# Two-finger pneumatic escapement

**Who needs it and why**
- Builders of small feeding and assembly machines, and small shops, order it from our catalogue.
- It stands over a feed track and lets queued workpieces off one at a time.
- A double release jams the next station, so the unit itself must prevent it, whatever the controller does.

**Goals**
- Two fingers side by side along the track, 10 mm apart at most, centre to centre.
- Stroke of each finger: 8 mm. Speed: 200 mm/s.
- Fingertips reach at least 20 mm beyond the mounting face.
- One finger withdraws only when the other is out. At changeover, both may be withdrawn together by 1 mm at most.

**Loads**
- The queue pushes sideways on a fingertip with up to 10 N.
- Withdrawing at 0.5 MPa, a finger moves 13 N along its stroke.
- Each finger carries a customer's blade of up to 0.1 kg.

**Air and surroundings**
- One 5/2 valve on the host machine works the whole unit through two 2 mm tubes.
- Each tube can connect near either end of the unit.
- Filtered, unoiled air at 0.2 to 0.7 MPa; proof pressure 1.05 MPa.
- Indoor machines, frequent cycling.

**Fits with**
- M3 screws from the host's bracket at the track side; one M2.5 screw for each blade.
- Our optional magnetic position switches, which need a plain slot 3 mm wide and 2.2 mm deep.

**Limits**
- 65 x 25 x 100 mm with fittings on and fingers out.
- 150 g with fittings.
- Seals can be changed on a bench with ordinary hand tools.

**Business**
- 2,000 units a year.
- Middle of the price range: cost matters, but a jammed feeder costs the customer more.

## Design

**One valve, and never two open fingers**

The hard requirement is the changeover. Two free cylinders on one valve would move together, and halfway through both fingers would be 4 mm in. One piston with a rocker between the fingers has the same fault: at mid-stroke both stand 4 mm in, against a limit of 1 mm. So each finger gets its own double-acting piston, and a passive cam holds one finger out until the other arrives. The valve may push one and pull the other at once; the cam sets the order.

The 13 N load sizes the bore. A 6 mm bore with a 3 mm rod has 21 mm² on the pulling side, or 10.6 N at 0.5 MPa: too little. An 8 mm bore with a 3.96 mm rod has 38 mm², which pulls 19 N and pushes 25 N. At 0.7 MPa it is 26.6 N and 35 N. A 10 mm bore makes the unit wider and heavier, so I drew 8 mm, but that falls short once the queue leans on the tip. The bore must grow to 10 mm before release: its 66 mm² pulls 33 N at 0.5 MPa and 13 N at 0.2 MPa, but also 46 N against the cam at 0.7 MPa, so lock, air ways, width and mass have to be worked out again: a cap seat 2 mm wider would cut further into the port threads.

I would like each piston straight above its finger, but the circlip grooves of 8 mm cylinders are 10 mm across, so even the widest finger pitch allowed, 10 mm, leaves no wall between them. I set the fingers 8.7 mm apart and the bores 20.4 mm apart. Each finger has a lug that reaches 5.85 mm sideways to its rod. The lug drops over a 2 mm neck with 0.15 mm of radial float, so the finger's guide takes the offset and the rod seal does not. The neck also has 0.15 mm of end play, so the piston travels 8.2 mm to give the finger 8.05 mm.

**Guiding a finger that reaches further than it is held**

The fingertip stands 23.5 mm out. With 10 N on it and 22.3 mm of guide inside, the tail carries 10 x 23.5 / 22.3 = 10.5 N and the mouth of the slot 20.5 N. The rod's offset brings the sum to about 34 N. At a friction of 0.15 that costs 5.1 N; the blade adds 1 N and the seals an estimated 1.3 N, so 7.4 N in all. At 0.2 MPa the piston pulls 7.6 N. It moves, with no reserve.

This is why the finger has a tail past its lug, and why the slot's outer wall runs on behind the lug as a low rail. If that wall ended at the lug's window, 9.8 mm in, a finger whose tail leans outward would press on its slot with about 48 N, the rod's offset counted, and withdrawal would need some 9.5 N, more than the air gives at 0.2 MPa.

The fingers are C45, 4.12 x 6.72 mm, milled, induction hardened, ground and nickel plated. Bending at the slot's mouth is 235 N mm / 19 mm³ = 12 MPa, so wear and play decide the section. After coating, 0.035 mm of play remains at nominal sizes, which lets the tip swing about 0.11 mm in all. The cutting tolerances can take 2 x 0.012 + 2 x 0.004 = 0.032 mm of that, and the coatings vary too, so a finger could bind: before release the play must grow, or fingers be matched to their slots. The hard-anodised slots have no liners, so they depend on their grease.

**The cam that keeps order**

The cam lies in front of the fingers, between a guide plate and the cover. Rollers of 4.5 mm on 2.5 mm needles work it. I give each side of the cam three faces. An arc about the pivot hooks over the roller of the finger that is out. A ramp lets the arriving roller tip the cam 12 degrees in its last 3 mm. A flank along the withdrawn roller keeps the cam from turning back.

The locked finger's 26.6 N pull meets the arc at a slope, which makes 26.6 / 0.83 = 32 N at the roller. It points through the pivot, so it cannot turn the cam open. From the seat's chamfer to the roller's middle the needle stands free by 3.94 mm: 32 x 3.94 / 1.53 = 82 MPa, easy for hardened steel. I estimate that both fingers are at most 0.7 mm in at changeover. That needs a test, with dry as well as greased rollers.

The cam is 420 stainless, 2.4 mm thick. Laser cutting gives its blank; the tracks are milled from the pivot hole, since their distance from it sets the lock. Then it is hardened and ground.

**Air without hoses inside**

Each supply must push one piston out and pull the other in. Outside pipes would need four fittings. Instead, each side has a lengthwise gallery with a port near either end. The upper port drilling grazes its own cap seat and feeds that head chamber. From there a 2.5 mm drilling slants 30 degrees across to the groove at the foot of the other bore. It is drilled through the open mouth of the cylinder, so it needs no plug. The two slanted drillings are 3.6 mm apart between axes, which leaves 1.1 mm of metal.

Two bought M3 elbows take the 2 mm tubes; set screws close the spare ports. There are no cables in the unit. A ring magnet on each piston works the customer's switch in a front groove.

**Making 2,000 a year**

The body is extruded 6063, sawn, milled, drilled and hard anodised. A casting would still need every bore, slot and drilling, so its tool saves little. The extruded outline gives the back grooves free. The bores are reamed to 8.03 mm, coated, then honed to 8 mm, and the hone runs out in the groove that admits the air. At proof pressure the thinnest wall beside that groove sees 1.05 x 9.6 / (2 x 2.0) = 2.5 MPa.

Cover and guide plate are milled from 6061 bar. Pistons in 303 stainless, bronze glands, aluminium caps, gallery plugs and 100Cr6 rollers are turned. Seals, bumpers, magnets, wear rings, needles, pivot pin, circlips, balls and screws are bought. The sliding seals are low-friction lip types, greased at assembly, since the air brings no oil.

**Putting it together, and getting at the seals**

Gallery plugs and sealing balls go in first, then the pivot. Gland, piston and cap follow from the head, and a circlip holds each cap. The fingers drop in from the front over the rod necks, then guide plate, rollers, cam and cover. Port plugs and elbows come last.

For new seals the cover, cam, rollers, guide plate and fingers come off first. Then fine-tipped pliers take out the circlip, the cap is pulled by its M2.5 thread, the piston is pushed out and the gland unscrewed by its slot. It takes ordinary tools, but it is a full strip-down: that is the price of a rod neck that simply drops into its lug.

**Check against the brief**

The model still has the 8 mm bore.

- Finger pitch: met, 8.7 mm of 10 mm at most. Stroke: 8.05 mm at nominal sizes, which leaves only 0.05 mm for tolerances; to be tested. Those of body, gland, piston, finger, cap, circlip and bumpers have to be summed first, and the piston's travel lengthened if they take more. Reach: met, 23.5 mm against at least 20 mm.
- Speed of 200 mm/s: to be tested. With a blade, a slide brings 0.5 x 0.116 x 0.2² = 2.3 mJ to its urethane bumper.
- One finger at a time, 1 mm at most: 0.7 mm estimated, to be tested.
- 13 N at 0.5 MPa: met by calculation; with a blade on, it needs about 16.5 N of the 19 N. With the full queue on the tip as well, it needs about 0.57 MPa, so the two loads together are missed at 0.5 MPa. The wider bore brings that to about 0.33 MPa.
- 10 N queue with a 0.1 kg blade over the whole pressure range: missed in practice at the low end. Greased guides just move at 0.2 MPa; dry ones need about 0.35 MPa. The wider bore brings these to about 0.11 and 0.2 MPa; dry guides still have no reserve, so a life test must set when to regrease.
- Proof pressure: the wall stress is low and each cap puts 61 N on its circlip, or about 93 N once bore and cap seat are 2 mm wider. The bought elbows are rated at only 1.0 MPa, a working pressure 0.05 MPa under the test, so their order also asks for a proof pressure of at least 1.05 MPa; to be tested on every unit.
- One valve, two tubes, either end: met. Unoiled air: life to be tested.
- M3 and M2.5 threads: met. Switch slots: met in size, 3 x 2.2 mm; switching to be tested.
- Envelope: met with the 8 mm bore, 56 x 20.8 x 87 mm within 65 x 25 x 100 mm; to be checked again with the wider one.
- Mass: met with the 8 mm bore. A sum by pieces gives 129 g, which leaves about 21 g for the wider bore; to be checked again.
- Seal change with hand tools: met, with fine-tipped circlip pliers among them.
- Cost: not costed; the pieces must be priced for 2,000 units a year before the middle price can be called met.

One more trade-off: two blind holes lighten the head but leave only 0.8 mm under the cover's seat.

design.py (build123d, millimetres) builds the pieces and their assembly, and ends with product, the parts list, where each made piece names the folder of its shop programs. Its other words: bodies: what moves as one, the first standing still; joins: how the copies of a body hold; joints: a tree, each at 0 in the pose drawn; flexible: thin and springy; stops: copies that meet at the end of a range; followers: pushed along until they touch; order: each copy with the way it comes from, and how far; show: about six seconds of the product at work; stands: false if it is held, hung or bolted down; mounted: what a wall, door or bench holds; pushed: stays until it is moved on; yearly: how many are made in a year; spec: the ratings, loads, sizes and flows of such a product; drives: what moves each axis; tools: tool points with their payload; tolerances: datums, sizes and fits that matter, by piece. Part 1 of 2:

FILE: design.py
"""Two-finger pneumatic escapement: 8 mm bores, 8 mm stroke, fingers interlocked by a cam.

Heights are counted from the body's finger end; the cover looks toward -y.
"""
import math

from build123d import *


# Body, outside
WIDTH, THICK, LENGTH = 34, 20.8, 63.5
FRONT, BACK = -THICK / 2, THICK / 2
CORNER_R = 0.3
EDGE = 0.2  # broken edges
LEAD = 0.3  # lead-in chamfers
PEG_LEAD, PEG_TAPER = 0.4, 0.1  # lead of pressed pins and plugs
GROOVE_X = 8.25
SWITCH_W, SWITCH_DEEP, SWITCH_END = 3, 2.2, 35.7
SWITCH_R = 0.55  # corners at the closed end of a switch groove
FLUTE_W, FLUTE_FLOOR, FLUTE_DEEP = 3.2, 1.4, 0.9  # extruded grooves in the back
MOUNT_D, MOUNT_DEEP = 3, 6  # M3 mounting threads in the finger end
PITCH = {2: 0.4, 2.5: 0.45, 3: 0.5, 6: 0.5}  # ISO metric threads: M6 fine, the others coarse
CHIP_ROOM = 1.2  # drilled beyond a blind thread

# Cover and its ISO 7046 M2 x 6 screws
COVER_L, COVER_T = 32, 2.8
STEP = FRONT + COVER_T
SEAM = 0.15
RELIEF_X, RELIEF_W, RELIEF_L, RELIEF_DEEP = 12.6, 6.5, 18, 1.7  # pockets inside the cover; the lands between them keep cam, rollers and pins in
SCREW_PITCH_X, SCREW_PITCH_Z = 26.4, 24.6
SCREW_D, SCREW_L, SCREW_HEAD, SCREW_RIM = 2, 6, 3.8, 0.2
SCREW_HOLE, SCREW_SINK = 2.2, 4.2
SCREW_DEEP, SCREW_DRILLED = 3.9, 4.7
SCREWS = [(i * SCREW_PITCH_X / 2, COVER_L / 2 + k * SCREW_PITCH_Z / 2) for i, k in ((-1, -1), (1, -1), (1, 1), (-1, 1))]

# Cylinders
BORE, STROKE, ROD = 8, 8, 4
TRAVEL = STROKE + 0.2  # a piston also takes up the play of its neck in the fork, so that the finger makes the full stroke
BORE_X, BORE_Y = 10.2, 1.4
COAT_ROOM = 0.03  # bores are reamed this much over; hard anodising and honing to Ra 0.4 leave them at H8
RECESS_D, RECESS_FLOOR = 9.5, 60.7
CLIP_GROOVE_D, CLIP_GROOVE_W, CLIP_Z = 10, 0.7, 61.8
CLIP_T, CLIP_W, CLIP_GAP, CLIP_LUG, CLIP_HOLE = 0.6, 0.9, 2.3, 1.5, 0.6  # low lugs, which pass the cap's boss
SEAT_D, SEAT_FLOOR = 8.6, 52.8  # cap seat; the piston seal passes port and crossover here untouched
RUNOUT_D, RUNOUT_Z, RUNOUT_W = 9.6, 34.3, 4  # groove at the foot of a bore: the hone runs out in it, and the air enters by it
GLAND_D, GLAND_Z, GLAND_LEAD = 7.5, 31.4, 0.2  # the gland's seat, its floor and its lead-in
GLAND_THREAD, GLAND_TAPPED = 6, 6.2  # M6 x 0.5, through into the well
SEAL_LEAD, SEAL_LEAD_ANGLE = 0.3, 30  # cones that the seals ride in on
SEAL_CONE = math.tan(math.radians(SEAL_LEAD_ANGLE))
SEAL_LEAD_L = SEAL_LEAD / SEAL_CONE
PRESS, RUN, SLIP, GLUE = 0.02, 0.04, 0.1, 0.2  # on the diameter: interference of pins and plugs; play of a running, a slip and a glued fit
CAP_RING, GLAND_RING = (7, 1), (5.7, 1)  # static O-rings, bore and cord
STATIC_GROOVE_W, STATIC_GROOVE_DEEP = 1.3, 0.8  # for a 1 mm cord, from the bore's wall
ROD_SEAL_D, ROD_SEAL_H = 6.5, 1.6  # pneumatic U-cup
PISTON_SEAL_ID, PISTON_SEAL_H = 5, 1.8  # pneumatic seal with a lip each way
LIP = 0.1  # a free lip stands this far into what it seals on
REAM_STOCK, REAM_SHORT = 0.15, 0.5  # a reamer takes this off the diameter, and stops this far above a floor

# Air ways
PORT_D, PORT_DEEP, PORT_Y = 3, 5, 6.2  # M3 x 0.5 ports, their depth
PORT_LOW, PORT_HIGH = 7, 57.3
PORT_PLUG_L, PORT_PLUG_SUNK = 3, 1.2  # ISO 4026 set screws close the spare ports
GALLERY_X, GALLERY_Y = 4.35, 7.7
GALLERY_TOP_D, GALLERY_LOW_D, GALLERY_MEET = 2.3, 3.2, 37  # drilled from both ends
PLUG_D, PLUG_L, PLUG_SUNK = 2.5, 3, 0.3
PLUG_TOL = [-0.005, 0.002]  # limits of a plug, within which it grips its H7 seat
BALL_D, BALL_SEAT_D, BALL_SEAT_DEEP = 3.5, 3.47, 2.8
WAY_D, WAY_APART = 2.5, 3.6  # crossover drillings, each from a cap seat to the foot of the other bore
WAY_Z, SLANT, SLANT_L = 55.6, 30, 23.5  # where they leave the seat's wall, their angle to the bores, their length
WAY_PILOT = 4  # a drilling's slanted mouth lies within this of its start

# Fingers and their guides
FINGER_X, FINGER_Y, REACH = 4.35, 0.7, 23.5
SLOT_W, SLOT_T = 4.2, 6.8
GUIDE_PLAY = 0.08  # 0.035 after anodising and plating
SLOT_TOL, FINGER_TOL, PLATE_TOL = 0.012, 0.004, 0.02  # plus or minus: each milled face of a guide, each ground face of a finger, the guide plate's height
FINGER_W, FINGER_T = SLOT_W - GUIDE_PLAY, SLOT_T - GUIDE_PLAY
SLOT_FRONT, SLOT_FLOOR = FINGER_Y - SLOT_T / 2, FINGER_Y + SLOT_T / 2
FINGER_TOP, TAIL_CORNER = 22.6, 1.2  # a tail past the lug guides the finger on all four faces, as far as the cover reaches
LUG_TOP, LUG_T, LUG_END, LUG_R = 17.8, 4.6, 12.8, 1.6
RAIL_Y, RAIL_GAP = 2.5, 0.15  # a slot's outer wall runs on behind the lug as a rail
LUG_BACK = RAIL_Y - RAIL_GAP
FORK_W = 2.3  # slot for the rod's neck
BLADE_D, BLADE_DEEP = 2.5, 5  # M2.5 thread for a blade
END_GAP = 0.4  # over the lug and the tail of a withdrawn finger
ROOM_TOP, SLOT_TOP = LUG_TOP + TRAVEL + END_GAP, FINGER_TOP + TRAVEL + END_GAP
ROOM_W, ROOM_LOW, ROOM_R = 31.4, 6.2, 3.2  # cam chamber
WELL_X, WELL_LOW, WELL_FLOOR = 7.8, 9.8, 8.5  # wells in which the lugs travel
SLOT_R, RIB_TOP, RIB_R, SLOT_LEAD_END = 1.6, 27.6, 0.5, 23
HOLLOW_X, HOLLOW_D, HOLLOW_DEEP = 3, 4, 23  # blind holes in the chamber's end wall lighten the head
HOLLOW_WALL = 0.8  # left under the cover's seat
HOLLOW_Y = STEP + HOLLOW_WALL + HOLLOW_D / 2
PLATE_W, PLATE_T, PLATE_BAR = 20, 2.3, 1.5  # guide plate
PLATE_SLOT, PLATE_SLOT_L = 3, TRAVEL + 0.5  # its slots clear the pins by 0.5 at the stops
PLATE_PLAY = 0.1
VENT_W, VENT_DEEP = 2, 1  # the cam chamber breathes through this notch in the lower bar

# Cam, its ISO 8734 pivot, and the rollers on their DIN 5402 needles
PIN_D, PIN_L, PIN_X, PIN_Z = 2.5, 9.8, 7, LUG_TOP - LUG_T / 2
PIVOT_D, PIVOT_L, PIVOT_Z = 3, 12, 5
PIN_END = LUG_BACK - PIN_L
PIN_SEAT, PIVOT_SEAT = LUG_BACK - FINGER_Y + FINGER_T / 2, PIN_END + PIVOT_L - SLOT_FRONT
PIN_SEAT_TOL = [-0.005, 0.012]  # limits of a follower pin's seat, within which it grips
PIN_PLAY = 0.03  # the pivot is bought at size, so the play is in the holes
CAM_BORE = PIVOT_D + PIN_PLAY
PIVOT_HOLE = PIVOT_D + PIN_PLAY  # the pivot is bonded in, so the rib between the fingers keeps its width
ROLLER_D, ROLLER_BORE = 4.5, PIN_D + SLIP  # the play holds grease, and covers what the bore moves in hardening
CAM_T, CAM_HUB, CAM_SWING, CAM_RAMP = 2.4, 3.2, 12, 3  # the last CAM_RAMP of a stroke tips it by CAM_SWING
CAM_LOBE, CAM_OVERRUN, CAM_R = 2, 1.2, 0.5
CAM_EYE_D, CAM_EYE_Z, CAM_CREST = 3.5, 17.8, 22.5  # second hole to hold it by while its tracks are milled
PLATE_HOLE = PIVOT_D + PLATE_PLAY
CAM_PLAY = 0.05  # from a roller to ramp and flank
LOCK_OVER, LOCK_UNDER = 0.12, 0.3  # room round a locked roller: little toward the hook, more toward the bumper, which stops the finger
HOOK_R = 0.8  # the waiting roller starts round it while the arriving one is still on its ramp
CAM_RANGE = CAM_SWING + 1  # to the end of the lock's arc
CAM_Y = (STEP + SLOT_FRONT - PLATE_T) / 2

# Rod gland, from its shoulder
GLAND_NOSE, GLAND_NECK_D, GLAND_NECK_L = 4.8, 5.3, 1.5  # threaded nose and its relief
GLAND_FOOT_D, GLAND_FOOT_L = 7.2, 0.6  # keeps the O-ring on the reamed wall
GLAND_HEAD_D, GLAND_HEAD_Z, GLAND_L = BORE - SLIP, RUNOUT_Z - GLAND_Z + 0.2, 6.2  # the head stays clear of the seat's mouth
CUP_GROOVE_W, GLAND_MOUTH = ROD_SEAL_H + 0.2, 5.5  # the rod seal snaps in behind the mouth
GLAND_SLOT_W, GLAND_SLOT_DEEP = 1.5, 0.8  # for a screwdriver; it also lets the air under the bumper

# Piston, from its lower face
PISTON_D, PISTON_L, LAND = 7.7, 9.2, 0.8
SEAL_GROOVE_W = PISTON_SEAL_H + 0.2
WEAR_W, WEAR_ID, WEAR_GAP, WEAR_PLAY = 2, 6, 0.6, 0.08  # the play comes off the groove's diameter
WEAR_Z = 2 * LAND + SEAL_GROOVE_W
MAGNET_D, MAGNET_ID, MAGNET_T = 7, 4, 2.5
MAGNET_Z = WEAR_Z + WEAR_W + LAND
NECK_D, NECK_PLAY, COLLAR_L = 2, 0.15, 2
ROD_LEAD, ROD_LEAD_L, COLLAR_LEAD_L = 0.35, 1, 0.6  # cones at the rod's tip, its shoulder and behind its collar, which start inside the seal's free lip
ROD_BUMPER_D, ROD_BUMPER_ID, ROD_BUMPER_T = 7.2, 3.8, 1  # it grips the rod under the piston
PISTON_Z = GLAND_Z + GLAND_L + ROD_BUMPER_T
NECK_TOP = LUG_TOP - PISTON_Z
NECK_LOW = NECK_TOP - LUG_T - NECK_PLAY
ROD_END = NECK_LOW - COLLAR_L
CENTRE_DEEP = 1  # 60 degree centre hole in the rod's end
PISTON_GROOVES = [  # diameter, from, to
    (PISTON_SEAL_ID, LAND, LAND + SEAL_GROOVE_W),
    (WEAR_ID - WEAR_PLAY, WEAR_Z, WEAR_Z + WEAR_W)]

# Head cap, from the underside of its flange
FLANGE_D, FLANGE_T = RECESS_D - SLIP, 1
CAP_Z = CLIP_Z + CLIP_GROOVE_W - CLIP_T - FLANGE_T  # the air holds it against its circlip; it sinks 0.2 to let that in
BOSS_D, BOSS_TOP, BOSS_R = 6, LENGTH - CAP_Z, 0.3
PULL_D, PULL_DEEP = 2.5, 3.5  # M2.5 thread to pull the cap by
SPIGOT_L, CAP_GROOVE_TOP = 2.9, 0.8
HEAD_BUMPER_D, HEAD_BUMPER_T, HEAD_BUMPER_PROUD = 4.5, 1.5, 0.7
BUMPER_SEAT_D = HEAD_BUMPER_D + 0.1
HEAD_BUMPER_Z = PISTON_Z + PISTON_L + TRAVEL
NOSE_D, NOSE_L = 6.2, CAP_Z - HEAD_BUMPER_Z - HEAD_BUMPER_PROUD

# Banjo elbow M3 for 2 mm tube: z runs out of the port, the socket points along x
WASHER_D, WASHER_T, WASHER_FREE = 7, 0.7, 0.85  # nitrile gaskets, fitted and free
BANJO_L, BANJO_W, BANJO_FLAT, BANJO_EAVE, BANJO_CROWN, BANJO_BEVEL = 7.9, 7.9, 3.8, 2.3, 4, 0.5
SOCKET_Z = WASHER_T + BANJO_L / 2
SOCKET_FOOT_D, SOCKET_FOOT, SOCKET_D, SOCKET_END = 6, 7, 5, 12.7
SLEEVE_GAP, SLEEVE_RIM, SLEEVE_END, TUBE_D = 0.3, 0.4, 14, 2
HEAD_D, HEAD_H, HEAD_FLAT, TORX_D = 6, 1.7, 3, 2.8
HEAD_Z = 2 * WASHER_T + BANJO_L
STUD_L, STUD_BORE, ANNULUS_D, ANNULUS_L = 3, 1.4, 5, 4
POCKET_D, POCKET_FLOOR, TUBE_STOP, TUBE_CORD, GRAB_T = 3.4, 8, 5, 0.8, 0.6
BARB = [(POCKET_D, 10.6), (POCKET_D + 0.6, 11.6), (POCKET_D, 11.6)]  # keeps the release sleeve in

UP, DOWN = (Align.CENTER, Align.CENTER, Align.MIN), (Align.CENTER, Align.CENTER, Align.MAX)
FOOTED = (Align.CENTER, Align.MIN)
SIDES = (-1, 1)


def facing(y):
    """Sketch plane at depth y, seen from the cover: x across, z up."""
    return Plane.XZ.offset(-y)


def turned(*profile):
    """A solid of revolution about z through (diameter, z) points."""
    with BuildPart() as solid:
        with BuildSketch(Plane.XZ):
            with BuildLine():
                Polyline(*[(d / 2, z) for d, z in profile], close=True)
            make_face()
        revolve(axis=Axis.Z)
    return solid.part


def drilling(*steps, lead=0.0, point=140):
    """A stepped hole down from z = 0: (diameter, depth) pairs, a chamfered mouth and the drill's point."""
    mouth = steps[0][0]
    profile, top = [(0, 0)] + [(mouth + 2 * lead, 0)] * bool(lead), lead
    for d, depth in steps:
        profile += [(d, -top), (d, -depth)]
        top = depth
    return turned(*profile, (0, -top - d / 2 / math.tan(math.radians(point / 2))))


def tapped(d, depth, drilled=None):
    """A blind thread with its core hole."""
    return drilling((d, depth), (d - PITCH[d], drilled or depth + CHIP_ROOM), lead=EDGE / 2)


def pin_seat(d, reamed, depth, drilled, lead=LEAD):
    """A hole for a pin of diameter d, which stops where the reaming ends."""
    return drilling((reamed, depth), (d - REAM_STOCK, drilled), lead=lead)


def slanted_way(side):
    """Start and direction of the drilling from the cap seat on that side to the foot of the other bore."""
    wall = BORE_X - math.sqrt(SEAT_D ** 2 - WAY_APART ** 2) / 2
    return Vector(side * wall, BORE_Y + side * WAY_APART / 2, WAY_Z), Vector(0, 0, -1).rotate(Axis.Y, side * SLANT)


def body_section():
    """The extruded profile."""
    with BuildSketch() as section:
        RectangleRounded(WIDTH, THICK, CORNER_R)
        with Locations(*[(side * GROOVE_X, BACK) for side in SIDES]):
            Polygon((-FLUTE_W / 2, 0), (-FLUTE_FLOOR / 2, -FLUTE_DEEP), (FLUTE_FLOOR / 2, -FLUTE_DEEP), (FLUTE_W / 2, 0), align=None, mode=Mode.SUBTRACT)
    return section.sketch


def make_body():
    bore, seat, drilled = BORE + COAT_ROOM, GLAND_D + COAT_ROOM, GLAND_D - REAM_STOCK
    cylinder = turned(
        (0, LENGTH), (RECESS_D + 2 * EDGE, LENGTH), (RECESS_D, LENGTH - EDGE),
        (RECESS_D, CLIP_Z + CLIP_GROOVE_W), (CLIP_GROOVE_D, CLIP_Z + CLIP_GROOVE_W), (CLIP_GROOVE_D, CLIP_Z), (RECESS_D, CLIP_Z),
        (RECESS_D, RECESS_FLOOR), (SEAT_D + 2 * SEAL_LEAD, RECESS_FLOOR), (SEAT_D, RECESS_FLOOR - SEAL_LEAD_L),
        (SEAT_D, SEAT_FLOOR), (bore, SEAT_FLOOR - SEAL_LEAD_L),
        (bore, RUNOUT_Z + RUNOUT_W), (RUNOUT_D, RUNOUT_Z + RUNOUT_W), (RUNOUT_D, RUNOUT_Z),
        (seat + 2 * GLAND_LEAD, RUNOUT_Z), (seat, RUNOUT_Z - GLAND_LEAD / SEAL_CONE),
        (seat, GLAND_Z + REAM_SHORT), (drilled, GLAND_Z + REAM_SHORT), (drilled, GLAND_Z), (0, GLAND_Z))
    gland_thread = drilling((GLAND_THREAD, GLAND_TAPPED), (GLAND_THREAD - PITCH[GLAND_THREAD], GLAND_TAPPED + CHIP_ROOM))
    with BuildPart() as body:
        extrude(body_section(), amount=LENGTH)
        # Switch grooves and the cover's step
        with BuildSketch(facing(FRONT)):
            with Locations(*[(side * GROOVE_X, SWITCH_END) for side in SIDES]):
                RectangleRounded(SWITCH_W, LENGTH, SWITCH_R, align=FOOTED)
        extrude(amount=-SWITCH_DEEP, mode=Mode.SUBTRACT)
        with BuildSketch(facing(FRONT)):
            Rectangle(WIDTH, COVER_L, align=FOOTED)
        extrude(amount=-COVER_T, mode=Mode.SUBTRACT)
        front = body.faces().sort_by(Axis.Y)[0].edges()
        rims = [e for e in front if abs(abs(e.center().X) - GROOVE_X) < SWITCH_W and e.center().Z < LENGTH - 1]
        chamfer([*body.faces().sort_by(Axis.Z)[-1].edges(), *rims], EDGE)
        # Cam chamber, with the notch that takes the guide plate
        with BuildSketch(facing(STEP)):
            with Locations((0, ROOM_LOW)):
                RectangleRounded(ROOM_W, ROOM_TOP - ROOM_LOW, ROOM_R, align=FOOTED)
            RectangleRounded(PLATE_W, 2 * SLOT_TOP, ROOM_R)
        extrude(amount=STEP - SLOT_FRONT, mode=Mode.SUBTRACT)
        # Finger slots on both sides of the rib
        rib, wall = FINGER_X - SLOT_W / 2, FINGER_X + SLOT_W / 2
        with BuildSketch(facing(SLOT_FRONT)):
            RectangleRounded(2 * wall, 2 * SLOT_TOP, SLOT_R)
            RectangleRounded(2 * rib, 2 * RIB_TOP, RIB_R, mode=Mode.SUBTRACT)
        extrude(amount=-SLOT_T, mode=Mode.SUBTRACT)
        # Windows for the lugs, down to the rails, and the wells beyond them
        with BuildSketch(facing(SLOT_FRONT)) as window:
            Polygon((FINGER_X, WELL_LOW), (ROOM_W / 2 - ROOM_R, WELL_LOW), (ROOM_W / 2 - ROOM_R, ROOM_TOP), (wall, ROOM_TOP), (wall, SLOT_TOP - SLOT_R), (FINGER_X, SLOT_TOP - SLOT_R), align=None)
            fillet(window.vertices().sort_by_distance((wall, ROOM_TOP))[0], LUG_R)
            mirror(about=Plane.YZ)
        extrude(amount=SLOT_FRONT - RAIL_Y, mode=Mode.SUBTRACT)
        with BuildSketch(facing(SLOT_FRONT)):
            with Locations((WELL_X, WELL_LOW)):
                RectangleRounded(ROOM_W / 2 - WELL_X, ROOM_TOP - WELL_LOW, ROOM_R, align=Align.MIN)
            mirror(about=Plane.YZ)
        extrude(amount=SLOT_FRONT - WELL_FLOOR, mode=Mode.SUBTRACT)
        with BuildSketch(facing(SLOT_FRONT)):
            with Locations(*[(side * FINGER_X, 0) for side in SIDES]):
                SlotCenterToCenter(2 * SLOT_LEAD_END, SLOT_W + 2 * LEAD, rotation=90)
        extrude(amount=-2 * LEAD, taper=45, mode=Mode.SUBTRACT)
        with Locations(facing(SLOT_FRONT) * Pos(0, PIVOT_Z)):
            add(pin_seat(PIVOT_D, PIVOT_HOLE, PIVOT_SEAT, PIVOT_SEAT + CHIP_ROOM, EDGE), mode=Mode.SUBTRACT)
        with Locations(*[facing(STEP) * Pos(x, z) for x, z in SCREWS]):
            add(tapped(SCREW_D, SCREW_DEEP, SCREW_DRILLED), mode=Mode.SUBTRACT)
        for side in SIDES:
            with Locations((side * BORE_X, BORE_Y, 0)):
                add([cylinder, Pos(Z=GLAND_Z) * gland_thread], mode=Mode.SUBTRACT)
                add(tapped(MOUNT_D, MOUNT_DEEP), rotation=(180, 0, 0), mode=Mode.SUBTRACT)
            with Locations((side * HOLLOW_X, HOLLOW_Y, SLOT_TOP)):
                add(drilling((HOLLOW_D, HOLLOW_DEEP), point=118), rotation=(180, 0, 0), mode=Mode.SUBTRACT)
            # Gallery, with a plug seat at the head and a ball seat at the finger end
            with Locations((side * GALLERY_X, GALLERY_Y, LENGTH)):
                add(drilling((PLUG_D, PLUG_SUNK + PLUG_L), (GALLERY_TOP_D, LENGTH - GALLERY_MEET), lead=EDGE / 2), mode=Mode.SUBTRACT)
            with Locations((side * GALLERY_X, GALLERY_Y, 0)):
                add(drilling((BALL_SEAT_D, BALL_SEAT_DEEP), (GALLERY_LOW_D, GALLERY_MEET), lead=EDGE), rotation=(180, 0, 0), mode=Mode.SUBTRACT)
            # Both ports of a side run into its gallery; the upper one opens the head chamber on its way
            with Locations(*[(side * WIDTH / 2, PORT_Y, z) for z in (PORT_LOW, PORT_HIGH)]):
                add(tapped(PORT_D, PORT_DEEP, WIDTH / 2 - GALLERY_X), rotation=(0, side * 90, 0), mode=Mode.SUBTRACT)
            # Crossover: from this head chamber to the rod side of the other piston
            start, way = slanted_way(side)
            with Locations(Plane(start - way * WAY_PILOT, z_dir=-way)):
                add(drilling((WAY_D, WAY_PILOT + SLANT_L), point=118), mode=Mode.SUBTRACT)
    return body.part


def make_cover():
    """Its inner face lies on z = 0; y runs toward the head."""
    with BuildPart() as cover:
        with BuildSketch():
            RectangleRounded(WIDTH, COVER_L - SEAM, CORNER_R, align=FOOTED)
        extrude(amount=COVER_T)
        chamfer(cover.faces().filter_by(Plane.XY).edges(), EDGE)
        with BuildSketch():
            with Locations(*[(side * RELIEF_X, COVER_L / 2) for side in (0, *SIDES)]):
                RectangleRounded(RELIEF_W, RELIEF_L, ROOM_R)
        extrude(amount=RELIEF_DEEP, mode=Mode.SUBTRACT)
        with Locations(*[(x, y, COVER_T) for x, y in SCREWS]):
            CounterSinkHole(SCREW_HOLE / 2, SCREW_SINK / 2, counter_sink_angle=90)
    return cover.part


def plate_outline():
    with BuildSketch() as outline:
        Rectangle(PLATE_W - 2 * PLATE_PLAY, SLOT_TOP - PLATE_PLAY, align=FOOTED)
        fillet(outline.vertices().group_by(Axis.Y)[-1], ROOM_R)
        fillet(outline.vertices().group_by(Axis.Y)[0], 2 * CORNER_R)
    return outline.sketch


def make_guide_plate():
    """Closes the finger slots with its face z = 0; the cover bears on its two bars, and cam and rollers run between them."""
    length = SLOT_TOP - PLATE_PLAY
    with BuildPart() as plate:
        extrude(plate_outline(), amount=SLOT_FRONT - STEP)
        chamfer(plate.faces().sort_by(Axis.Z)[0].edges(), LEAD)
        with BuildSketch(Plane.XY.offset(PLATE_T)):
            with Locations((0, length / 2)):
                Rectangle(PLATE_W, length - 2 * PLATE_BAR)
        extrude(amount=SLOT_FRONT - STEP, mode=Mode.SUBTRACT)
        with BuildSketch():
            with Locations(*[(side * PIN_X, PIN_Z + TRAVEL / 2) for side in SIDES]):
                SlotCenterToCenter(PLATE_SLOT_L, PLATE_SLOT, rotation=90)
        extrude(amount=PLATE_T, mode=Mode.SUBTRACT)
        with BuildSketch(Plane.XY.offset(SLOT_FRONT - STEP)):
            Rectangle(VENT_W, PLATE_BAR, align=FOOTED)
        extrude(amount=-VENT_DEEP, mode=Mode.SUBTRACT)
        with Locations(Location((0, PIVOT_Z, 0), (180, 0, 0))):
            CounterSinkHole(PLATE_HOLE / 2, PLATE_HOLE / 2 + LEAD, counter_sink_angle=90)
    return plate.part


def finger_outline():
    """The right-hand finger seen from the cover, about its own middle."""
    half, end, under = FINGER_W / 2, LUG_END - FINGER_X, LUG_TOP - LUG_T
    with BuildSketch() as outline:
        Polygon((-half, -REACH), (half, -REACH), (half, under), (end, under), (end, LUG_TOP), (half, LUG_TOP), (half, FINGER_TOP), (-half, FINGER_TOP), align=None)
        chamfer(outline.vertices().sort_by_distance((half, FINGER_TOP))[0], TAIL_CORNER)
        chamfer([outline.vertices().sort_by_distance((-half, FINGER_TOP))[0], *outline.vertices().group_by(Axis.X)[-1]], LEAD)
        fillet([outline.vertices().sort_by_distance((half, z))[0] for z in (under, LUG_TOP)], LUG_R)
    return outline.sketch


def make_finger_b():
    with BuildPart() as finger:
        extrude(Plane.XZ * finger_outline(), amount=FINGER_T / 2, both=True)
        chamfer(finger.faces().filter_by(Plane.XZ).edges(), EDGE / 2)
        # The lug's back clears the rail; the fork for the rod's neck is open that way
        with BuildSketch(Plane.XY.offset(FINGER_TOP)):
            with Locations((FINGER_W / 2, LUG_BACK - FINGER_Y)):
                Rectangle(LUG_END, FINGER_T, align=Align.MIN)
            with Locations((BORE_X - FINGER_X, BORE_Y - FINGER_Y - FORK_W / 2)):
                Rectangle(FORK_W, FINGER_T, align=FOOTED)
            with Locations((BORE_X - FINGER_X, LUG_BACK - FINGER_Y)):
                RegularPolygon(FORK_W / 2 + LEAD, 4)
        extrude(amount=-FINGER_TOP, mode=Mode.SUBTRACT)
        with Locations(facing(-FINGER_T / 2) * Pos(PIN_X - FINGER_X, PIN_Z)):
            add(pin_seat(PIN_D, PIN_D - PRESS, PIN_SEAT, FINGER_T + EDGE), mode=Mode.SUBTRACT)  # drilled through, so that a worn pin can be driven out
        with Locations((0, 0, -REACH)):
            add(tapped(BLADE_D, BLADE_DEEP), rotation=(180, 0, 0), mode=Mode.SUBTRACT)
    return finger.part


def make_finger_a():
    other = make_finger_b()
    with BuildPart() as finger:
        mirror(other, about=Plane.YZ)
    return finger.part


def cam_outline():
    """About the pivot. An arriving roller runs down the lobe's ramp into the lock's arc; a leaving one rounds the hook and runs up the flank."""
    middle = Vector(PIN_X, PIN_Z - PIVOT_Z)
    inner, outer = middle.length - ROLLER_D / 2 - LOCK_UNDER, middle.length + ROLLER_D / 2 + LOCK_OVER
    lock = middle.normalized().rotate(Axis.Z, CAM_SWING)
    knee = (middle + Vector(0, CAM_RAMP)).rotate(Axis.Z, -CAM_SWING)
    ramp = (knee - middle).normalized()
    under = ramp.rotate(Axis.Z, -90)
    off = ROLLER_D / 2 + CAM_PLAY
    lobe = knee + ramp * CAM_OVERRUN + under * off
    foot = under * lobe.dot(under) + ramp * math.sqrt(inner ** 2 - lobe.dot(under) ** 2)
    heel = lobe + under * CAM_LOBE
    hub = heel.normalized().rotate(Axis.Z, -math.degrees(math.acos(CAM_HUB / heel.length))) * CAM_HUB
    flank, top = PIN_X - off, middle.Y + STROKE + CAM_OVERRUN
    hook, horn = (Vector(flank, z).rotate(Axis.Z, -CAM_SWING) for z in (math.sqrt(outer ** 2 - flank ** 2), top))
    with BuildSketch() as outline:
        with BuildLine():
            RadiusArc((0, -CAM_HUB), hub, -CAM_HUB)
            Polyline(hub, heel, lobe, foot)
            floor = RadiusArc(foot, lock * inner, -inner)
            TangentArc(lock * inner, lock * outer, tangent=floor % 1)
            RadiusArc(lock * outer, hook, outer)
            Polyline(hook, horn, (0, CAM_CREST), (0, -CAM_HUB))
        make_face()
        mirror(about=Plane.YZ)
        fillet(outline.vertices().sort_by(Axis.Y)[-1], CAM_HUB)
        for corners, radius in (([hook], HOOK_R), ([heel, lobe, horn], CAM_R), ([foot], ROLLER_D / 2)):
            fillet([outline.vertices().sort_by_distance((side * p.X, p.Y))[0] for p in corners for side in SIDES], radius)
    return outline.sketch


def make_cam():
    with BuildPart() as cam:
        extrude(cam_outline(), amount=CAM_T / 2, both=True)
        Hole(CAM_BORE / 2)
        chamfer(cam.faces().filter_by(Plane.XY).sort_by(Axis.Z)[0].inner_wires()[0].edges(), LEAD)
        with Locations((0, CAM_EYE_Z)):
            Hole(CAM_EYE_D / 2)
    return cam.part


def make_roller():
    """As wide as the cam."""
    with BuildPart() as roller:
        Cylinder(ROLLER_D / 2, CAM_T)
        chamfer(roller.edges().filter_by(GeomType.CIRCLE), EDGE / 2)
        with Locations((0, 0, CAM_T / 2)):
            CounterSinkHole(ROLLER_BORE / 2, ROLLER_BORE / 2 + EDGE / 2, counter_sink_angle=90)
    return roller.part


def make_piston():
    """Piston and rod in one; the neck at the rod's end lies in the finger's fork."""
    rod, spigot, centre = ROD - RUN, MAGNET_ID - GLUE, 2 * CENTRE_DEEP * math.tan(math.radians(30))
    point = rod - 2 * ROD_LEAD
    with BuildPart() as piston:
        add(turned(
            (0, ROD_END + CENTRE_DEEP), (centre, ROD_END), (point, ROD_END), (rod, ROD_END + ROD_LEAD_L), (rod, NECK_LOW - COLLAR_LEAD_L), (point, NECK_LOW),
            (NECK_D, NECK_LOW), (NECK_D, NECK_TOP), (point, NECK_TOP), (rod, NECK_TOP + ROD_LEAD_L), (rod, 0),
            (PISTON_D - 2 * EDGE, 0), (PISTON_D, EDGE), (PISTON_D, MAGNET_Z - EDGE), (PISTON_D - 2 * EDGE, MAGNET_Z),
            (spigot, MAGNET_Z), (spigot, PISTON_L - LEAD), (spigot - 2 * LEAD, PISTON_L), (0, PISTON_L)))
        # Grooves for the seal and the wear ring
        with BuildSketch(Plane.XZ):
            for d, low, top in PISTON_GROOVES:
                with Locations((d / 2, low)):
                    Rectangle(BORE, top - low, align=Align.MIN)
        revolve(axis=Axis.Z, mode=Mode.SUBTRACT)
    return piston.part


def make_head_cap():
    spigot = SEAT_D - SLIP
    with BuildPart() as cap:
        add(turned(
            (0, -NOSE_L), (NOSE_D - 2 * EDGE, -NOSE_L), (NOSE_D, EDGE - NOSE_L), (NOSE_D, -SPIGOT_L),
            (spigot - 2 * EDGE, -SPIGOT_L), (spigot, EDGE - SPIGOT_L), (spigot, 0), (FLANGE_D, 0), (FLANGE_D, FLANGE_T),
            (BOSS_D, FLANGE_T), (BOSS_D, BOSS_TOP), (0, BOSS_TOP)))
        fillet(cap.edges().filter_by(GeomType.CIRCLE).filter_by(lambda e: abs(e.radius - BOSS_D / 2) < 0.01), BOSS_R)
        with BuildSketch(Plane.XZ):
            with Locations((SEAT_D / 2 - STATIC_GROOVE_DEEP, -CAP_GROOVE_TOP)):
                Rectangle(BORE, STATIC_GROOVE_W, align=(Align.MIN, Align.MAX))
        revolve(axis=Axis.Z, mode=Mode.SUBTRACT)
        with Locations((0, 0, -NOSE_L)):
            Cylinder(BUMPER_SEAT_D / 2, HEAD_BUMPER_T - HEAD_BUMPER_PROUD, align=UP, mode=Mode.SUBTRACT)
        with Locations((0, 0, BOSS_TOP)):
            add(tapped(PULL_D, PULL_DEEP), mode=Mode.SUBTRACT)
    return cap.part


def peg(d, length, crown=0.0):
    """A pin or plug on z = 0, whose tapered lower end goes in first."""
    with BuildPart() as piece:
        add(turned((0, 0), (d - 2 * PEG_TAPER, 0), (d, PEG_LEAD), (d, length), (0, length)))
        if crown:
            fillet(piece.edges().sort_by(Axis.Z)[-1], crown)
    return piece.part


def ring(outer, inner, thick):
    with BuildPart() as piece:
        with BuildSketch():
            Circle(outer / 2)
            Circle(inner / 2, mode=Mode.SUBTRACT)
        extrude(amount=thick)
    return piece.part


def make_rod_gland():
    """Rod bearing that carries the rod seal and an O-ring; it is screwed in from the head, and comes out with both."""
    spigot, groove, land = GLAND_D - RUN, GLAND_D - 2 * STATIC_GROOVE_DEEP, GLAND_FOOT_L + STATIC_GROOVE_W
    start, step, lip = (GLAND_THREAD - GLAND_NECK_D) / 2, (GLAND_HEAD_D - spigot) / 2, GLAND_HEAD_Z + CUP_GROOVE_W
    with BuildPart() as gland:
        add(turned(
            (0, -GLAND_NOSE), (GLAND_NECK_D, -GLAND_NOSE), (GLAND_THREAD, start - GLAND_NOSE), (GLAND_THREAD, -GLAND_NECK_L), (GLAND_NECK_D, -GLAND_NECK_L), (GLAND_NECK_D, 0),
            (GLAND_FOOT_D, 0), (GLAND_FOOT_D, GLAND_FOOT_L), (groove, GLAND_FOOT_L), (groove, land), (spigot, land), (spigot, GLAND_HEAD_Z - step),
            (GLAND_HEAD_D, GLAND_HEAD_Z), (GLAND_HEAD_D, GLAND_L - EDGE), (GLAND_HEAD_D - 2 * EDGE, GLAND_L), (0, GLAND_L)))
        # Bearing, seal groove and mouth
        add(turned(
            (0, -GLAND_NOSE), (ROD, -GLAND_NOSE), (ROD, GLAND_HEAD_Z), (ROD_SEAL_D, GLAND_HEAD_Z), (ROD_SEAL_D, lip),
            (GLAND_MOUTH, lip), (GLAND_MOUTH, GLAND_L - EDGE / SEAL_CONE), (GLAND_MOUTH + 2 * EDGE, GLAND_L), (0, GLAND_L)), mode=Mode.SUBTRACT)
        with BuildSketch(Plane.XY.offset(GLAND_L)):
            Rectangle(BORE, GLAND_SLOT_W)
        extrude(amount=-GLAND_SLOT_DEEP, mode=Mode.SUBTRACT)
    return gland.part


def make_gallery_plug():
    return peg(PLUG_D + PRESS, PLUG_L)


def make_rod_seal():
    """U-cup with free lips; its heel lies on z = 0."""
    heel, back, tip, root, blade = ROD_SEAL_H / 2, 0.1, ROD_SEAL_H - 0.2, 0.9, 0.3
    inner, outer = ([(d + way * back, 0), (d + way * back, heel), (d - way * 2 * LIP, tip), (d + way * blade, ROD_SEAL_H), (d + way * root, heel)] for d, way in ((ROD, 1), (ROD_SEAL_D, -1)))
    return turned(*outer, *reversed(inner))


def make_piston_seal():
    """With free lips, about its middle plane; its foot grips the floor of the groove."""
    half, foot, web, crotch = PISTON_SEAL_H / 2, 6.2, 6.6, 7.3
    upper = [(PISTON_SEAL_ID - 2 * LIP, half), (foot, half), (web, half / 3), (BORE, half), (BORE + 2 * LIP, half - 0.2)]
    return turned(*[(d, -z) for d, z in upper], (crotch, 0), *reversed(upper))


def make_rod_bumper():
    return ring(ROD_BUMPER_D, ROD_BUMPER_ID, ROD_BUMPER_T)


def make_head_bumper():
    with BuildPart() as bumper:
        Cylinder(HEAD_BUMPER_D / 2, HEAD_BUMPER_T, align=UP)
    return bumper.part


def make_follower_pin():
    return peg(PIN_D, PIN_L, EDGE)


def make_pivot_pin():
    return peg(PIVOT_D, PIVOT_L, EDGE)


def make_o_ring(bore, cord):
    with BuildPart() as seal:
        Torus((bore + cord) / 2, cord / 2)
    return seal.part


def make_magnet():
    with BuildPart() as magnet:
        add(ring(MAGNET_D, MAGNET_ID, MAGNET_T))
        chamfer(magnet.edges().filter_by(GeomType.CIRCLE), EDGE)
    return magnet.part


def make_wear_ring():
    """As it sits in its groove."""
    with BuildPart() as band:
        add(ring(BORE - WEAR_PLAY, WEAR_ID - WEAR_PLAY, WEAR_W - 0.1))
        Box(BORE, WEAR_GAP, WEAR_W, align=(Align.MIN, Align.CENTER, Align.MIN), mode=Mode.SUBTRACT)
    return band.part


def make_circlip():
    """As it sits in its groove, with the gap toward +y."""
    eye = (CLIP_GROOVE_D - CLIP_LUG) / 2 - 0.1
    half = math.degrees(math.asin((CLIP_GAP + CLIP_LUG) / 2 / eye))
    with BuildPart() as clip:
        with BuildSketch():
            Circle(CLIP_GROOVE_D / 2)
            Circle(CLIP_GROOVE_D / 2 - CLIP_W, mode=Mode.SUBTRACT)
            Polygon((0, 0), *[Vector(0, CLIP_GROOVE_D).rotate(Axis.Z, side * half) for side in SIDES], align=None, mode=Mode.SUBTRACT)
            with PolarLocations(eye, 2, 90 - half, 4 * half):
                Circle(CLIP_LUG / 2)
                Circle(CLIP_HOLE / 2, mode=Mode.SUBTRACT)
        extrude(amount=CLIP_T)
    return clip.part


def make_ball():
    with BuildPart() as ball:
        Sphere(BALL_D / 2)
    return ball.part


def make_cover_screw():
    cone, cross, blade, deep = (SCREW_HEAD - SCREW_D) / 2, 2.2, 0.45, 1.2
    with BuildPart() as screw:
        add(turned((0, 0), (SCREW_HEAD, 0), (SCREW_HEAD, -SCREW_RIM), (SCREW_D, -SCREW_RIM - cone), (SCREW_D, EDGE - SCREW_L), (SCREW_D - 2 * EDGE, -SCREW_L), (0, -SCREW_L)))
        for plane in (Plane.XZ, Plane.YZ):
            with BuildSketch(plane):
                Polygon((-cross / 2, 0), (-blade, -deep), (blade, -deep), (cross / 2, 0), align=None)
            extrude(amount=blade / 2, both=True, mode=Mode.SUBTRACT)
    return screw.part


def make_port_plug():
    key, deep = 1.5, 1.2
    with BuildPart() as plug:
        Cylinder(PORT_D / 2, PORT_PLUG_L, align=DOWN)
        chamfer(plug.edges().filter_by(GeomType.CIRCLE), EDGE)
        with BuildSketch():
            RegularPolygon(key / 2, 6, major_radius=False)
        extrude(amount=-deep, mode=Mode.SUBTRACT)
    return plug.part


def make_elbow_stud():
    """Hollow M3 stud with a cross hole and a hexalobular button head."""
    rim, top, deep = 0.4, HEAD_Z + HEAD_H, 1.3
    with BuildPart() as stud:
        with BuildSketch(Plane.XZ):
            with BuildLine():
                Polyline((HEAD_FLAT / 2, top), (0, top), (0, -STUD_L), (PORT_D / 2 - LEAD, -STUD_L), (PORT_D / 2, LEAD - STUD_L), (PORT_D / 2, HEAD_Z), (HEAD_D / 2, HEAD_Z), (HEAD_D / 2, HEAD_Z + rim))
                RadiusArc((HEAD_FLAT / 2, top), (HEAD_D / 2, HEAD_Z + rim), HEAD_D / 2)
            make_face()
        revolve(axis=Axis.Z)
        with BuildSketch(Plane.XY.offset(top)) as recess:
            Circle(TORX_D / 2)
            with PolarLocations(TORX_D / 2, 6):
                Circle(TORX_D / 7, mode=Mode.SUBTRACT)
            fillet(recess.vertices(), TORX_D / 20)
        extrude(amount=-deep, mode=Mode.SUBTRACT)
        with Locations((0, 0, -STUD_L)):
            Cylinder(STUD_BORE / 2, STUD_L + SOCKET_Z + 1, align=UP, mode=Mode.SUBTRACT)
        with Locations((0, 0, SOCKET_Z)):
            Cylinder(STUD_BORE / 2 - 0.05, PORT_D, rotation=(0, 90, 0), mode=Mode.SUBTRACT)
    return stud.part


def make_elbow_body():
    half, cone = BANJO_W / 2, (SOCKET_FOOT_D - SOCKET_D) / 2
    socket = turned((0, BANJO_FLAT), (SOCKET_FOOT_D, BANJO_FLAT), (SOCKET_FOOT_D, SOCKET_FOOT), (SOCKET_D, SOCKET_FOOT + cone), (SOCKET_D, SOCKET_END), (0, SOCKET_END))
    passage = turned((0, 0), (STUD_BORE, 0), (STUD_BORE, TUBE_STOP), (TUBE_D, TUBE_STOP), (TUBE_D, POCKET_FLOOR), (POCKET_D, POCKET_FLOOR), *BARB, (POCKET_D, SOCKET_END), (0, SOCKET_END))
    with BuildPart() as elbow:
        with BuildSketch(Plane.XY.offset(WASHER_T)) as block:
            with BuildLine():
                Polyline((-BANJO_EAVE, -half), (BANJO_FLAT, -half), (BANJO_FLAT, half), (-BANJO_EAVE, half))
                ThreePointArc((-BANJO_EAVE, half), (-BANJO_CROWN, 0), (-BANJO_EAVE, -half))
            make_face()
            chamfer(block.vertices().group_by(Axis.X)[-1], BANJO_BEVEL)
        extrude(amount=BANJO_L)
        fillet(elbow.faces().filter_by(Plane.XY).edges(), EDGE)
        with Locations((0, 0, SOCKET_Z)):
            add(socket, rotation=(0, 90, 0))
            add(passage, rotation=(0, 90, 0), mode=Mode.SUBTRACT)
            Cylinder(PORT_D / 2 + 0.05, BANJO_L, mode=Mode.SUBTRACT)
            Cylinder(ANNULUS_D / 2, ANNULUS_L, mode=Mode.SUBTRACT)
    return elbow.part


def make_elbow_washer():
    with BuildPart() as washer:
        Cylinder(WASHER_D / 2, WASHER_FREE)
        fillet(washer.edges().filter_by(GeomType.CIRCLE), LEAD)
        Hole(PORT_D / 2)
    return washer.part


def make_grab_ring():
    """Its conical lip bites the tube."""
    leaf = 0.15
    return turned((TUBE_D, 0), (POCKET_D - 1, GRAB_T - leaf), (POCKET_D - 2 * leaf, GRAB_T - leaf), (POCKET_D - 2 * leaf, 0), (POCKET_D, 0), (POCKET_D, GRAB_T), (POCKET_D - 1, GRAB_T), (TUBE_D, leaf))


def make_release_sleeve():
    """About the socket's axis, measured from the stud."""
    foot, under = POCKET_FLOOR + TUBE_CORD + GRAB_T, SOCKET_END + SLEEVE_GAP
    return turned((TUBE_D, foot), (POCKET_D, foot), *BARB, (POCKET_D, under), (SOCKET_D, under), (SOCKET_D, under + SLEEVE_RIM), (TUBE_D + 1, SLEEVE_END), (TUBE_D, SLEEVE_END))


def at(x, y, z):
    """A point of the body in the product's frame, whose floor lies at the fingertips."""
    return [x, y, z + REACH]

if __name__ == "__main__":
    FACE_FRONT, FACE_BACK = (90, 0, 0), (-90, 0, 0)
    bores = [Location(at(side * BORE_X, BORE_Y, 0)) for side in SIDES]
    elbows = [Location(at(side * WIDTH / 2, PORT_Y, z), (0, side * 90, 0)) for side, z in zip(SIDES, (PORT_LOW, PORT_HIGH))]
    spares = [Location(at(side * (WIDTH / 2 - PORT_PLUG_SUNK), PORT_Y, z), (0, side * 90, 0)) for side, z in zip(SIDES, (PORT_HIGH, PORT_LOW))]
    sockets = [place * Location((0, 0, SOCKET_Z), (0, 90, 0)) for place in elbows]
    piston, cap, gland, magnet, wear_ring, circlip = make_piston(), make_head_cap(), make_rod_gland(), make_magnet(), make_wear_ring(), make_circlip()
    cap_seal, gland_seal, piston_seal, rod_seal = make_o_ring(*CAP_RING), make_o_ring(*GLAND_RING), make_piston_seal(), make_rod_seal()
    rod_bumper, head_bumper, pin, screw = make_rod_bumper(), make_head_bumper(), make_follower_pin(), make_cover_screw()
    gallery_plug, roller, ball, port_plug = make_gallery_plug(), make_roller(), make_ball(), make_port_plug()
    stud, banjo, washer, sleeve, grab_ring = make_elbow_stud(), make_elbow_body(), make_elbow_washer(), make_release_sleeve(), make_grab_ring()
    tube_seal = make_o_ring(POCKET_D - 2 * TUBE_CORD, TUBE_CORD)
    assembly = Compound(children=[
        Location(at(0, 0, 0)) * make_body(),  # Body-1
        Location(at(0, STEP, 0), FACE_FRONT) * make_cover(),  # Cover-1
        Location(at(0, SLOT_FRONT, 0), FACE_FRONT) * make_guide_plate(),  # Guide plate-1
        Location(at(-FINGER_X, FINGER_Y, 0)) * make_finger_a(),  # Finger A-1
        Location(at(FINGER_X, FINGER_Y, 0)) * make_finger_b(),  # Finger B-1
        Location(at(0, CAM_Y, PIVOT_Z), FACE_FRONT) * make_cam(),  # Cam-1
        Location(at(0, PIN_END + PIVOT_L, PIVOT_Z), FACE_FRONT) * make_pivot_pin(),  # Pivot pin-1
        *[Location(at(side * PIN_X, LUG_BACK, PIN_Z), FACE_FRONT) * pin for side in SIDES],  # Follower pin
        *[Location(at(side * PIN_X, CAM_Y, PIN_Z), FACE_BACK) * roller for side in SIDES],  # Roller
        *[place * Pos(Z=PISTON_Z) * piston for place in bores],  # Piston
        *[place * Pos(Z=PISTON_Z + LAND + SEAL_GROOVE_W / 2) * piston_seal for place in bores],  # Piston seal
        *[place * Pos(Z=PISTON_Z + WEAR_Z) * wear_ring for place in bores],  # Wear ring
        *[place * Pos(Z=PISTON_Z + MAGNET_Z) * magnet for place in bores],  # Magnet
        *[place * Pos(Z=GLAND_Z) * gland for place in bores],  # Rod gland
        *[place * Pos(Z=GLAND_Z + GLAND_HEAD_Z) * rod_seal for place in bores],  # Rod seal
        *[place * Pos(Z=GLAND_Z + GLAND_FOOT_L + STATIC_GROOVE_W / 2) * gland_seal for place in bores],  # Gland seal
        *[place * Pos(Z=GLAND_Z + GLAND_L) * rod_bumper for place in bores],  # Rod bumper
        *[place * Pos(Z=CAP_Z) * cap for place in bores],  # Head cap
        *[place * Pos(Z=CAP_Z - CAP_GROOVE_TOP - STATIC_GROOVE_W / 2) * cap_seal for place in bores],  # Cap seal
        *[place * Pos(Z=HEAD_BUMPER_Z) * head_bumper for place in bores],  # Head bumper
        *[place * Pos(Z=CAP_Z + FLANGE_T) * circlip for place in bores],  # Circlip
        *[Location(at(side * GALLERY_X, GALLERY_Y, LENGTH - PLUG_SUNK - PLUG_L)) * gallery_plug for side in SIDES],  # Gallery plug
        *[Location(at(side * GALLERY_X, GALLERY_Y, BALL_D / 2 + PLUG_SUNK)) * ball for side in SIDES],  # Sealing ball
        *[Location(at(x, FRONT, z), FACE_FRONT) * screw for x, z in SCREWS],  # Cover screw
        *[place * port_plug for place in spares],  # Port plug
        *[place * stud for place in elbows],  # Elbow stud
        *[place * banjo for place in elbows],  # Elbow body
        *[place * Pos(Z=z) * washer for place in elbows for z in (WASHER_T / 2, HEAD_Z - WASHER_T / 2)],  # Elbow washer
        *[place * Pos(Z=POCKET_FLOOR + TUBE_CORD / 2) * tube_seal for place in sockets],  # Tube seal
        *[place * Pos(Z=POCKET_FLOOR + TUBE_CORD) * grab_ring for place in sockets],  # Grab ring
        *[place * sleeve for place in sockets],  # Release sleeve
    ])


def both(name):
    return [f"{name}-1", f"{name}-2"]


ELBOW = "push-in banjo elbow M3, 2 mm tube, 10 bar, proof pressure at least 10.5 bar"
GREASE = "lithium soap grease with PTFE, NLGI 2, fit for NBR"  # on bores, rods, seals, finger guides, rollers, pivot and cam; the air needs no oil
AXES = ((1, "A", -1), (2, "B", 1))  # copy number, finger, side
FROM_HEAD, FROM_TIPS, FROM_FRONT = [0, 0, 1], [0, 0, -1], [0, -1, 0]
INLET = {-1: at(-WIDTH / 2 - SOCKET_Z, PORT_Y, PORT_LOW + SOCKET_END), 1: at(WIDTH / 2 + SOCKET_Z, PORT_Y, PORT_HIGH - SOCKET_END)}

product = {
    "name": "Two-finger pneumatic escapement",
    "yearly": 2000,
    "pieces": {
        "Body": {"folder": "body", "material": "aluminium 6063-T6", "finish": "#d6dae0 hard anodised aluminium",
                 "threads": [{"male": False, "d": GLAND_THREAD, "pitch": PITCH[GLAND_THREAD], "from": [side * BORE_X, BORE_Y, GLAND_Z], "to": [side * BORE_X, BORE_Y, ROOM_TOP]} for side in SIDES]},
        "Cover": {"folder": "cover", "material": "aluminium 6061-T6", "finish": "#c2c2bf hard anodised aluminium"},
        "Guide plate": {"folder": "guide_plate", "material": "aluminium 6061-T6", "finish": "#c2c2bf hard anodised aluminium"},
        "Finger A": {"folder": "finger_a", "material": "steel C45", "finish": "#bcbcb9 satin nickel"},
        "Finger B": {"folder": "finger_b", "material": "steel C45", "finish": "#bcbcb9 satin nickel"},
        "Cam": {"folder": "cam", "material": "stainless steel 420", "finish": "stainless steel"},
        "Piston": {"folder": "piston", "material": "stainless steel 303", "finish": "stainless steel"},
        "Head cap": {"folder": "head_cap", "material": "aluminium 6061-T6", "finish": "anodised aluminium"},
        "Rod gland": {"folder": "rod_gland", "material": "phosphor bronze", "finish": "bronze",
                      "threads": [{"male": True, "d": GLAND_THREAD, "pitch": PITCH[GLAND_THREAD], "from": [0, 0, -GLAND_NECK_L], "to": [0, 0, -GLAND_NOSE]}]},
        "Gallery plug": {"folder": "gallery_plug", "material": "aluminium 6061-T6", "finish": "aluminium"},
        "Roller": {"folder": "roller", "material": "bearing steel 100Cr6", "finish": "ground steel"},
        "Rod bumper": {"bought": "urethane bumper washer 3.8 x 7.2 x 1, 90 Shore A", "material": "TPU", "finish": "#c89a4a rubber", "grams": 0.03},
        "Head bumper": {"bought": "urethane bumper disc 4.5 x 1.5, 90 Shore A", "material": "TPU", "finish": "#c89a4a rubber", "grams": 0.03},
        "Pivot pin": {"bought": "hardened dowel pin 3 m6 x 12, steel, ISO 8734", "material": "hardened steel, 60 HRC", "finish": "ground steel", "grams": 0.66},
        "Follower pin": {"bought": "hardened needle roller 2.5 x 9.8, steel, DIN 5402, sort 0/-2", "material": "hardened steel, 60 HRC", "finish": "ground steel", "grams": 0.38},
        "Piston seal": {"bought": "low-friction pneumatic piston seal 8 x 5 x 1.8, double lip, greased, 12 bar", "material": "rubber NBR, 70 Shore A", "finish": "black rubber", "grams": 0.06},
        "Rod seal": {"bought": "low-friction pneumatic rod seal 4 x 6.5 x 1.6, lip u-cup, greased, 12 bar", "material": "rubber NBR, 70 Shore A", "finish": "black rubber", "grams": 0.03},
        "Cap seal": {"bought": "ORING %gx%g" % CAP_RING, "material": "rubber NBR"},
        "Gland seal": {"bought": "ORING %gx%g" % GLAND_RING, "material": "rubber NBR"},
        "Wear ring": {"bought": "split piston guide ring 8 x 6 x 1.9", "material": "acetal (POM)", "finish": "white plastic", "grams": 0.06, "flexible": True},
        "Magnet": {"bought": "ring magnet 7 x 4 x 2.5, magnetised along, neodymium", "material": "neodymium magnet", "finish": "nickel", "grams": 0.48},
        "Circlip": {"bought": "bore circlip 9.5 x 0.6, groove 10 x 0.7", "material": "spring steel", "finish": "blackened spring steel", "grams": 0.12, "flexible": True},
        "Sealing ball": {"bought": f"BALL {BALL_D}"},
        "Cover screw": {"bought": "countersunk screw ISO 7046 M2 x 6, cross recess, with locking patch", "material": "steel", "finish": "#606062 oxidised steel", "grams": 0.16,
                        "threads": [{"male": True, "d": SCREW_D, "pitch": PITCH[SCREW_D], "from": [0, 0, -1.2], "to": [0, 0, -SCREW_L]}]},
        "Port plug": {"bought": f"ISO4026 M{PORT_D}x{PORT_PLUG_L}", "material": "stainless steel", "finish": "stainless steel"},
        "Elbow stud": {"bought": ELBOW, "material": "brass", "finish": "bright nickel", "grams": 1.0,
                       "threads": [{"male": True, "d": PORT_D, "pitch": PITCH[PORT_D], "from": [0, 0, 0], "to": [0, 0, -STUD_L]}]},
        "Elbow body": {"bought": ELBOW, "material": "pbt", "finish": "#616366 plastic", "grams": 0.7},
        "Elbow washer": {"bought": ELBOW, "material": "rubber NBR", "finish": "#55575a rubber", "grams": 0.04},
        "Tube seal": {"bought": ELBOW, "material": "rubber NBR", "finish": "black rubber", "grams": 0.01},
        "Grab ring": {"bought": ELBOW, "material": "stainless steel", "finish": "stainless steel", "grams": 0.01},
        "Release sleeve": {"bought": ELBOW, "material": "pom", "finish": "#616366 plastic", "grams": 0.05},
    },
    # The faces that set the fingers' play, as cut before coating, and the press fits of follower pins and gallery plugs
    "tolerances": {
        "Body": {"features": [{"at": point, "place": SLOT_TOL} for point in (
            *[[side * FINGER_X + k * SLOT_W / 2, FINGER_Y, PIVOT_Z] for side in SIDES for k in SIDES],
            [FINGER_X, SLOT_FLOOR, PIVOT_Z], [0, SLOT_FRONT, PIN_Z], [0, STEP, (SLOT_TOP + COVER_L) / 2])]},
        "Guide plate": {"features": [{"at": [PIN_X, y, SLOT_FRONT - STEP], "place": PLATE_TOL} for y in (PLATE_BAR / 2, SLOT_TOP - PLATE_BAR / 2)]},
        **{f"Finger {f}": {"features": [
            {"at": [side * (PIN_X - FINGER_X), 0, PIN_Z], "size": PIN_SEAT_TOL},
            *[{"at": point, "place": FINGER_TOL} for k in SIDES for point in ([k * FINGER_W / 2, 0, 0], [0, k * FINGER_T / 2, 0])]]} for n, f, side in AXES},
        "Gallery plug": {"features": [{"at": [(PLUG_D + PRESS) / 2, 0, PLUG_L / 2], "size": PLUG_TOL}]},
    },
    "bodies": {
        "housing": ["Body-1"],
        **{f"slide {f}": [f"Finger {f}-1", *[f"{name}-{n}" for name in ("Follower pin", "Piston", "Piston seal", "Wear ring", "Magnet", "Rod bumper")]] for n, f, side in AXES},
        **{f"follower {f}": [f"Roller-{n}"] for n, f, side in AXES},
        "rocker": ["Cam-1"],
    },
    "joins": [
        ["Pivot pin-1", "Body-1", "glue"],  # anaerobic retaining compound
        *[[f"Release sleeve-{n}", f"Elbow body-{n}", "snap"] for n in (1, 2)],
        *[[copy, "Body-1", "snap"] for copy in both("Circlip")],
        *[[copy, "Body-1", "press"] for name in ("Gallery plug", "Sealing ball") for copy in both(name)],  # pressed in wet with anaerobic sealant
        *[[copy, "Body-1", "glue"] for copy in both("Port plug")],
        *[[f"Follower pin-{n}", f"Finger {f}-1", "press"] for n, f, side in AXES],
        *[[f"{piece}-{n}", f"{seat}-{n}", "glue"] for piece, seat in (("Magnet", "Piston"), ("Head bumper", "Head cap")) for n in (1, 2)],
    ],
